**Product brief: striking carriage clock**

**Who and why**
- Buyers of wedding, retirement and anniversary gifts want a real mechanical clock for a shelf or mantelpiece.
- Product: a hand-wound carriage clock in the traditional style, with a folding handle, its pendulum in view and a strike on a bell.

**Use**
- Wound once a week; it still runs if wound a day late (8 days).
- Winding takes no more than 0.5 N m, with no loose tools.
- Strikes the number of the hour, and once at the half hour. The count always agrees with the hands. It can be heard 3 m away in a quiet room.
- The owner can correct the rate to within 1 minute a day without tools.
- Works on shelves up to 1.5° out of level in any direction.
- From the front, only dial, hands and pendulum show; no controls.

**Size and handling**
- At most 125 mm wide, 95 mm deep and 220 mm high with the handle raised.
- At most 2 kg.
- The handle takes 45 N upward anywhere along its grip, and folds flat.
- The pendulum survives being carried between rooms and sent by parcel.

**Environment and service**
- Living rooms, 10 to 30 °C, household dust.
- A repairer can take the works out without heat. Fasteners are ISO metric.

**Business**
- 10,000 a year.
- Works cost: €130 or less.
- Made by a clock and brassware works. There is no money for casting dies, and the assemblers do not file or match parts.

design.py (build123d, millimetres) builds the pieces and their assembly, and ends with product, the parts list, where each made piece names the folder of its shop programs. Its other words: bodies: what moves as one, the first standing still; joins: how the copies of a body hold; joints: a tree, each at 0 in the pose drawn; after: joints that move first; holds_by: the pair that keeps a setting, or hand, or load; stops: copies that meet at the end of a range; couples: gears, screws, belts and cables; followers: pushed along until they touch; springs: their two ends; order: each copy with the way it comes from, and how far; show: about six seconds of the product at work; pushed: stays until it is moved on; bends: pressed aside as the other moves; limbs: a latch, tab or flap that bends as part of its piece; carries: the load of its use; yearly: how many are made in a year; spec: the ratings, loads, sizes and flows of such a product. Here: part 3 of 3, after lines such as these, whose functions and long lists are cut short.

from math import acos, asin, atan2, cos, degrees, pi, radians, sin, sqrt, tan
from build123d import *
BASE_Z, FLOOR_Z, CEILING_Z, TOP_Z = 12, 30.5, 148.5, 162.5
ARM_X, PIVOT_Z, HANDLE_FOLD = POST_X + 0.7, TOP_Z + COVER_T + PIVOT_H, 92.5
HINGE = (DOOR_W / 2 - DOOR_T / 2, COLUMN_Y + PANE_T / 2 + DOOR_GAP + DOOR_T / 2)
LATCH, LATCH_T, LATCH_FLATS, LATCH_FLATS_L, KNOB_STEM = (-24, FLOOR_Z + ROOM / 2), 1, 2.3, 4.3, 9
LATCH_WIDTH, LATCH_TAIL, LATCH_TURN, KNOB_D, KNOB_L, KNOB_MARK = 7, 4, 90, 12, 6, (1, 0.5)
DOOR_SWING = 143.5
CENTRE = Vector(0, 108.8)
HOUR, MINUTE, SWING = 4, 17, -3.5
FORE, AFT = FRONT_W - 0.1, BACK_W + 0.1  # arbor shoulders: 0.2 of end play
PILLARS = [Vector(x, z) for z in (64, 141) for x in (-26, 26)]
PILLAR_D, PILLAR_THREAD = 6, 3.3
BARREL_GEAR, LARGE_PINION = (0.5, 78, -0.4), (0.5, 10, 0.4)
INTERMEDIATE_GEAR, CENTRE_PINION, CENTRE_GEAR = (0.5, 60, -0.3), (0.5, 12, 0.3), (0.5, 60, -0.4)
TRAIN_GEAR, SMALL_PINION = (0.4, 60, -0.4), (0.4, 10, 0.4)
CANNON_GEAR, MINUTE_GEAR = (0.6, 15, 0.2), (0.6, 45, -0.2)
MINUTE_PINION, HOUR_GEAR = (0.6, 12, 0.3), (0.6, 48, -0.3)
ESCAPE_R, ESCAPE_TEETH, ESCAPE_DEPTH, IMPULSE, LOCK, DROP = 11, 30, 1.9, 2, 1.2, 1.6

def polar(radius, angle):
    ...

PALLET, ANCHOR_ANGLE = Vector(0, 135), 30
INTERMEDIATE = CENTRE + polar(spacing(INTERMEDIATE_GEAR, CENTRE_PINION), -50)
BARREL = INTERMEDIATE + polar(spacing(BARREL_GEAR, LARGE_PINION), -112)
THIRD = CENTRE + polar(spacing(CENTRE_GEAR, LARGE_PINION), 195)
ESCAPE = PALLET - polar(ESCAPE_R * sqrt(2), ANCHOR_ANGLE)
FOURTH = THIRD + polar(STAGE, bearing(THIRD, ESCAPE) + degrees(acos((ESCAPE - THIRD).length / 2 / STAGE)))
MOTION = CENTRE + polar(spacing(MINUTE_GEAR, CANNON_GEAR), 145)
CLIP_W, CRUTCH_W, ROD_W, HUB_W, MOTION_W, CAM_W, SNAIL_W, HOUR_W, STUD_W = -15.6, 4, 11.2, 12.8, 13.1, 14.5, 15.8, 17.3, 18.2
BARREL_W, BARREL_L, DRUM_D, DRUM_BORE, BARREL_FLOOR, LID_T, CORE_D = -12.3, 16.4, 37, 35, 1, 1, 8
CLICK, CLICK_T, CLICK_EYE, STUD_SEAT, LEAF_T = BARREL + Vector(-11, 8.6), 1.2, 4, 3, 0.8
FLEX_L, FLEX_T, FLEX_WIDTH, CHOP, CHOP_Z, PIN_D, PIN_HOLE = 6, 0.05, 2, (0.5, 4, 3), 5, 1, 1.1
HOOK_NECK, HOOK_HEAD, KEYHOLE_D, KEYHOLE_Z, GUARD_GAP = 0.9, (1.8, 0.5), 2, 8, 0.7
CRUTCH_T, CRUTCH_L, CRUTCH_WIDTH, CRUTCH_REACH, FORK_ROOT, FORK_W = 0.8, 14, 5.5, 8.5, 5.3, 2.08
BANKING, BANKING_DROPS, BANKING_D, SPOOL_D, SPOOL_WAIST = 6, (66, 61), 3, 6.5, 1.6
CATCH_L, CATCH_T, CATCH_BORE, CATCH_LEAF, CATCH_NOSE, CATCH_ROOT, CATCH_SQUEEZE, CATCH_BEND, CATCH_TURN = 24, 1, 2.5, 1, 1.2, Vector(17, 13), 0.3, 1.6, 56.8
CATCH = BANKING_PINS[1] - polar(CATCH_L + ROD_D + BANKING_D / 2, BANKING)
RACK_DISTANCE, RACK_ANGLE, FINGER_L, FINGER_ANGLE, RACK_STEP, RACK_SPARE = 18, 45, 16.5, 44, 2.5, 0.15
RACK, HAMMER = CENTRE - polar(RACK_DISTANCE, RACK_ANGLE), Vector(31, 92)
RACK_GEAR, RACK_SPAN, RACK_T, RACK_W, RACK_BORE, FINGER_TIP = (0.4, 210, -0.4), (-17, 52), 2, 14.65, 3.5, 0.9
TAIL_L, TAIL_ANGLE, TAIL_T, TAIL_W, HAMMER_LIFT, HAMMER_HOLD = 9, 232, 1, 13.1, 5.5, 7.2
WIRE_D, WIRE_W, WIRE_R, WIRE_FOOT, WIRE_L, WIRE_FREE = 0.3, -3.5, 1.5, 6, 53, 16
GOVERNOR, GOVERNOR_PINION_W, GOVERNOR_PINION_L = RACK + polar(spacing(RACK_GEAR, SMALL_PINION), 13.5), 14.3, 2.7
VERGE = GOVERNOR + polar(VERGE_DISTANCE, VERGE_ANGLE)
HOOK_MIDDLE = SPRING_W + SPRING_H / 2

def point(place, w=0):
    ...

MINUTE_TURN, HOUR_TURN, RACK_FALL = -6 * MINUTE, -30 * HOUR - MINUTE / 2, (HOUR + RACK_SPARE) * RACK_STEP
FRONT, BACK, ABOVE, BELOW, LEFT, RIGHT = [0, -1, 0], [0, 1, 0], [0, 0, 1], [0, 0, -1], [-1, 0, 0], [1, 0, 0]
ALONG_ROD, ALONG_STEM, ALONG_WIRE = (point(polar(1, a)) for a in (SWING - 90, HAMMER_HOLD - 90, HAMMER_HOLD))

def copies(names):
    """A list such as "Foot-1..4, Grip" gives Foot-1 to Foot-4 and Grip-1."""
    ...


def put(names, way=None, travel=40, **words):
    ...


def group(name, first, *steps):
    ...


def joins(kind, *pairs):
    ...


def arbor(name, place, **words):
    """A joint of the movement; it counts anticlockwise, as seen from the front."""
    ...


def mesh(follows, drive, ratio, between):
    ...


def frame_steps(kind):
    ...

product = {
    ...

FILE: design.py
    "joins": [
        # Soft solder; the hammer's stem and spring stand in cross holes, which take their load
        *joins("solder", *[f"Long {kind} rail-{a}, Short {kind} rail-{b}" for kind in ("base", "top") for a in (1, 2) for b in (1, 2)],
               "Handle arm-1, Grip", "Handle arm-2, Grip", "Hammer stem, Hammer arbor", "Hammer stem, Hammer head", "Hammer spring, Hammer arbor", "Dial foot-1, Dial", "Dial foot-2, Dial"),
        *joins("glue", "Chapter ring, Dial", "Window rim, Dial"),
        *joins("stake", "Centre pinion, Centre wheel", "Click stud, Back plate"),
        # Depthing bush and hour hand can be turned on their seats to set them, and the rod nuts are clinched
        *joins("press", "Barrel lid, Barrel", *[f"Rod nut-{k}, Clamp plate-2" for k in range(1, 5)], "Stop pin, Door",
               *[f"{name}, Front plate" for name in copies("Stud-1..2, Banking pin-1..2, Guard pin-1..2, Cock")], "Cock pin, Cock", "Depthing bush, Back plate",
               "Intermediate wheel, Intermediate arbor", "Train wheel-1, Third arbor", "Train wheel-2, Fourth arbor",
               "Escape wheel, Escape arbor", "Anchor, Pallet arbor", "Crutch, Pallet arbor", "Catch, Catch arbor", "Setting knob-2, Catch arbor",
               *[f"{name}, Centre arbor" for name in ("Setting knob", "Cannon pinion", "Cam", "Hammer cam")],
               "Minute wheel, Minute pinion", "Hour wheel, Hour pipe", "Snail, Hour pipe", "Hour hand, Hour pipe", "Rack, Rack bush",
               "Star wheel, Governor arbor", "Governor pinion, Governor arbor", "Verge, Pallet arbor-2", "Balance weight-1, Verge", "Balance weight-2, Verge",
               "Hammer lever, Hammer arbor", "Hammer tail, Hammer arbor"),
    ],

    "joints": [
        {"name": "handle", "type": "hinge", "on": "frame", "moves": "handle", "at": [0, 0, PIVOT_Z], "axis": RIGHT, "range": [-HANDLE_FOLD, HANDLE_FOLD], "holds_by": "hand"},
        {"name": "door", "type": "hinge", "on": "frame", "moves": "door", "at": [*HINGE, FLOOR_Z], "axis": BELOW, "range": [0, DOOR_SWING], "after": {"latch": LATCH_TURN}, "holds_by": "hand"},
        {"name": "latch", "type": "hinge", "on": "door", "moves": "latch", "at": [LATCH[0], HINGE[1], LATCH[1]], "axis": BACK, "range": [0, LATCH_TURN], "holds_by": copies("Tension washer-1, Door")},
        arbor("wind", BARREL, axis=BACK, holds_by=copies("Click, Ratchet")),  # forward only, and twelve turns at most until the coils lie tight
        arbor("click", CLICK, range=[-1, 8]),  # the ratchet lifts it by 6 degrees; only its spring limits it
        arbor("barrel", BARREL), arbor("intermediate", INTERMEDIATE), arbor("centre", CENTRE),
        arbor("third", THIRD), arbor("fourth", FOURTH), arbor("escape", ESCAPE),
        arbor("pendulum", PALLET, range=[-BANKING - SWING, BANKING - SWING], flexes="Suspension spring-1"),  # it swings 3 to 5 degrees each way
        arbor("catch", CATCH, axis=BACK, range=[0, CATCH_TURN], after={"pendulum": BANKING - SWING, "leaf": CATCH_BEND}, holds_by=copies("Tension washer-3, Back plate")),
        arbor("anchor", PALLET),
        arbor("minute", CENTRE, on="centre", axis=BACK, holds_by=copies("Tension washer-2, Centre wheel")),  # set forward only: the cams' steps bar the way back
        arbor("motion", MOTION, axis=BACK), arbor("hour", CENTRE, axis=BACK),
        arbor("rack", RACK, range=[(HOUR - 12) * RACK_STEP, RACK_FALL + 0.2]),
        arbor("governor", GOVERNOR),
        arbor("verge", VERGE, range=[-8, 8]),  # the star wheel's teeth end each swing
        arbor("hammer", HAMMER, range=[-HAMMER_HOLD, 0.3]),  # it banks on its cam; the stem then bends by the gap to the bell
    ],
    "stops": [
        *[{"joint": "handle", "at": side * HANDLE_FOLD, "between": copies("Grip, Top cover")} for side in (-1, 1)],
        *[{"joint": "pendulum", "at": side * BANKING - SWING, "between": copies(f"Pendulum rod, Banking pin-{k}")} for k, side in ((1, -1), (2, 1))],
        {"joint": "door", "at": DOOR_SWING, "between": copies("Door, Column base-3")},
        *[{"joint": "latch", "at": turn, "between": copies("Latch, Stop pin")} for turn in (0, LATCH_TURN)],
        *[{"joint": "catch", "at": turn, "between": copies(f"Catch, {stop}")} for turn, stop in ((0, "Dial foot-2"), (CATCH_TURN, "Banking pin-1"))],
    ],
    "couples": [
        {"follows": "anchor", "drive": "pendulum", "ratio": 1, "between": copies("Crutch, Pendulum rod")},  # a fork on the rod, no gears
        # The barrel drives this train; it is listed from the escape wheel, which lets it run
        mesh("fourth", "escape", SMALL_PINION[1] / TRAIN_GEAR[1], "Train wheel-2, Escape arbor"),
        mesh("third", "fourth", SMALL_PINION[1] / TRAIN_GEAR[1], "Train wheel-1, Fourth arbor"),
        mesh("centre", "third", LARGE_PINION[1] / CENTRE_GEAR[1], "Centre wheel, Third arbor"),
        mesh("intermediate", "centre", CENTRE_PINION[1] / INTERMEDIATE_GEAR[1], "Intermediate wheel, Centre pinion"),
        mesh("barrel", "intermediate", LARGE_PINION[1] / BARREL_GEAR[1], "Barrel, Intermediate arbor"),
        mesh("motion", "minute", CANNON_GEAR[1] / MINUTE_GEAR[1], "Minute wheel, Cannon pinion"),  # also while the train turns the centre arbor through its clutch
        mesh("hour", "motion", MINUTE_PINION[1] / HOUR_GEAR[1], "Hour wheel, Minute pinion"),
        mesh("governor", "rack", RACK_GEAR[1] / SMALL_PINION[1], "Governor pinion, Rack"),
    ],
    "followers": [
        {"joint": "escape", "between": copies("Escape wheel, Anchor"), "toward": 1, "runs_on": 360 / ESCAPE_TEETH},
        {"joint": "leaf", "between": copies("Catch, Pendulum rod"), "toward": -1},
        {"joint": "click", "between": copies("Click, Ratchet"), "toward": -1},
        {"joint": "rack", "between": copies("Rack, Cam, Snail"), "toward": -1, "runs_on": 12 * RACK_STEP},  # no escape wheel: it falls by its weight from cam to snail
        {"joint": "verge", "between": copies("Verge, Star wheel"), "pushed": True},  # its inertia paces the rack at about 0.8 seconds a blow
        {"joint": "hammer", "between": copies("Hammer lever, Hammer cam, Hammer tail, Striking sector"), "toward": -1},
    ],
    "springs": [
        {"copy": "Mainspring-1", "from": ["wind", point(BARREL + Vector(CORE_D / 2, 0), HOOK_MIDDLE)], "to": ["barrel", point(BARREL + Vector(DRUM_BORE / 2, 0), HOOK_MIDDLE)]},
        {"copy": "Suspension spring-1", "from": ["frame", point(PALLET + polar(CHOP_Z, 90), ROD_W)], "to": ["pendulum", point(PALLET + polar(CHOP_Z, SWING - 90), ROD_W)]},
        {"copy": "Hammer spring-1", "from": ["hammer", point(HAMMER, WIRE_W)], "to": ["frame", point(PILLARS[3] + Vector((PILLAR_D + WIRE_D) / 2, 0), WIRE_W)]},
    ],
    "bends": [copies("Click spring, Click")],
    "limbs": [{"name": "leaf", "of": "Catch-1", "box": [[CATCH_ROOT.X, -2, -1], [CATCH_L + 2, CATCH_ROOT.Y - 1.5, CATCH_T + 1]],
               "at": point(CATCH + (CATCH_ROOT + Vector(0.7, -1.5)).rotate(Axis.Z, BANKING + CATCH_TURN), ROD_W), "axis": BACK, "range": [0, CATCH_BEND]}],
    "order": [
        group("barrel", "Barrel", put("Barrel arbor", FRONT), put("Mainspring", in_place="wound"), put("Barrel lid", FRONT)),
        group("intermediate", "Intermediate arbor", put("Intermediate wheel", BACK)),
        group("centre", "Centre pinion", put("Centre wheel", FRONT)),
        group("third", "Third arbor", put("Train wheel-1", BACK)),
        group("fourth", "Fourth arbor", put("Train wheel-2", BACK)),
        group("escape", "Escape arbor", put("Escape wheel", BACK)),
        group("anchor", "Pallet arbor", put("Anchor", BACK), put("Crutch", FRONT)),
        group("hammer", "Hammer arbor", put("Hammer lever", FRONT), put("Hammer spring", ALONG_WIRE, 8), put("Hammer stem", ALONG_STEM), put("Hammer head", ALONG_STEM)),
        group("governor", "Governor arbor", put("Star wheel", BACK)),
        group("verge", "Verge", put("Balance weight-1..2, Pallet arbor-2", FRONT)),
        group("minute", "Centre arbor", put("Hammer cam", FRONT)),
        group("back plate", "Back plate", put("Depthing bush", BACK), put("Click", BACK), put("Click stud", BACK), put("Click spring", BACK), put("Spring screw-1..2", BACK)),
        group("bob", "Bob", put("Rating nut", BACK)),
        group("pendulum", "Pendulum rod", put("@bob", ALONG_ROD), put("Suspension spring", path=[point(polar(KEYHOLE_Z - CHOP_Z, SWING - 90)), point(polar(5, SWING))])),
        group("motion", "Minute pinion", put("Minute wheel", BACK)),
        group("rack", "Rack bush", put("Rack", FRONT), put("Striking sector", BACK), put("Sector rivet-1..2", FRONT)),
        group("hour", "Hour pipe", put("Snail", BACK), put("Hour wheel", FRONT)),
        group("dial", "Dial", put("Dial foot-1..2", BACK), put("Chapter ring, Window rim", FRONT)),
        group("movement", "Front plate", put("Stud-1..2, Banking pin-1..2, Guard pin-1..2, Cock", FRONT), put("Pillar-1..4", BACK), put("Front nut-1..4", FRONT),
              put("@minute", BACK, 60), put("@hammer", BACK, 50), put("Tension washer-2", BACK), put("@centre", BACK), put("@barrel", BACK),
              put("@anchor", path=[[0, CRUTCH_W + CRUTCH_REACH - FORE, 0], [0, 0, 30]]), put("@governor", BACK, 50), put("@verge", BACK), put("@intermediate", BACK),
              put("Centre clip", ABOVE, 6), put("@third", BACK), put("@fourth", BACK), put("@escape", BACK), put("Catch arbor", BACK),
              put("@back plate", BACK), put("Back nut-1..4", BACK), put("Ratchet", BACK), put("Key", BACK), put("Key washer", BACK), put("Key screw", BACK),
              put("Tension washer-3", BACK), put("Setting knob-1..2", BACK), put("Catch", FRONT), put("@pendulum", FRONT), put("Cock pin", RIGHT, 10),
              put("@motion", FRONT), put("Cannon pinion", FRONT), put("Cam", FRONT), put("Hammer tail", FRONT), put("@rack", FRONT), put("Governor pinion", FRONT),
              put("Stud clip-1", [-1, 0, 1], 8), put("Stud clip-2", [-1, 0, -1], 8), put("@hour", FRONT), put("@dial", FRONT), put("Dial clip-1", RIGHT, 8), put("Dial clip-2", LEFT, 8),
              put("Hour hand", FRONT), put("Minute hand", FRONT), put("Hand nut", FRONT)),
        group("handle", "Grip", put("Handle arm-1", LEFT), put("Handle arm-2", RIGHT), put("Handle post-1", LEFT), put("Handle post-2", RIGHT)),
        group("clamp", "Clamp plate-2", put("Rod nut-1..4", ABOVE)),
        group("top", "Long top rail-1", *frame_steps("top"), put("@clamp", ABOVE), put("Tie rod-1..4", BELOW, 30), put("Upper spacer-1..4", BELOW, 170),
              put("Top cover", ABOVE), put("@handle", ABOVE), put("Post screw-1..2", BELOW)),
        group("back", "Door", put("Stop pin", FRONT), put("Tension washer-1", BACK), put("Door knob", BACK), put("Latch washer", FRONT), put("Latch nut-1", FRONT), put("Back panel", FRONT), put("Latch", FRONT), put("Latch nut-2", FRONT)),
        group("floor", "Lower deck", put("Bell post", ABOVE), put("Lock washer-2", BELOW), put("Bell screw-2", BELOW), put("Bell", ABOVE), put("Lock washer-1", ABOVE), put("Bell screw-1", ABOVE),
              put("@movement", ABOVE), put("Leg screw-1..4", BELOW)),
        group("plinth", "Long base rail-1", *frame_steps("base")),
        put("@top"), put("Upper deck", BELOW, 170), put("Capital-1..4", BELOW, 170), put("Column shaft-1..4", BELOW, 140), put("Front pane, Side pane-1..2", BELOW, 150),
        put("@back", BELOW, 150), put("Column base-1..4", BELOW), put("@floor", BELOW, 150), put("@plinth", BELOW), put("Lower spacer-1..4", BELOW), put("Clamp plate-1", BELOW),
        put("Tie nut-1..4", BELOW), put("Foot spring-1..4", BELOW), put("Foot-1..4", BELOW),
    ],
    "carries": [{"on": copies("Grip"), "newtons": 45, "way": ABOVE}],
    "spec": {"size": [110, 80, 200], "work": [{"drive": "minute", "by": "finger", "out": "hour", "travel": 30}], "loads": [{"joint": "wind", "newton_metres": 0.5}]},
    "show": [
        *[{"move": {"pendulum": (-1) ** beat * 4 - SWING, "minute": 30 * (beat + 1)}, "seconds": 0.28} for beat in range(12)],
        {"move": {"latch": LATCH_TURN, "handle": 90}, "seconds": 0.8}, {"move": {"door": 110}, "seconds": 0.8}, {"move": {"wind": 360}, "seconds": 1.2},
    ],
}
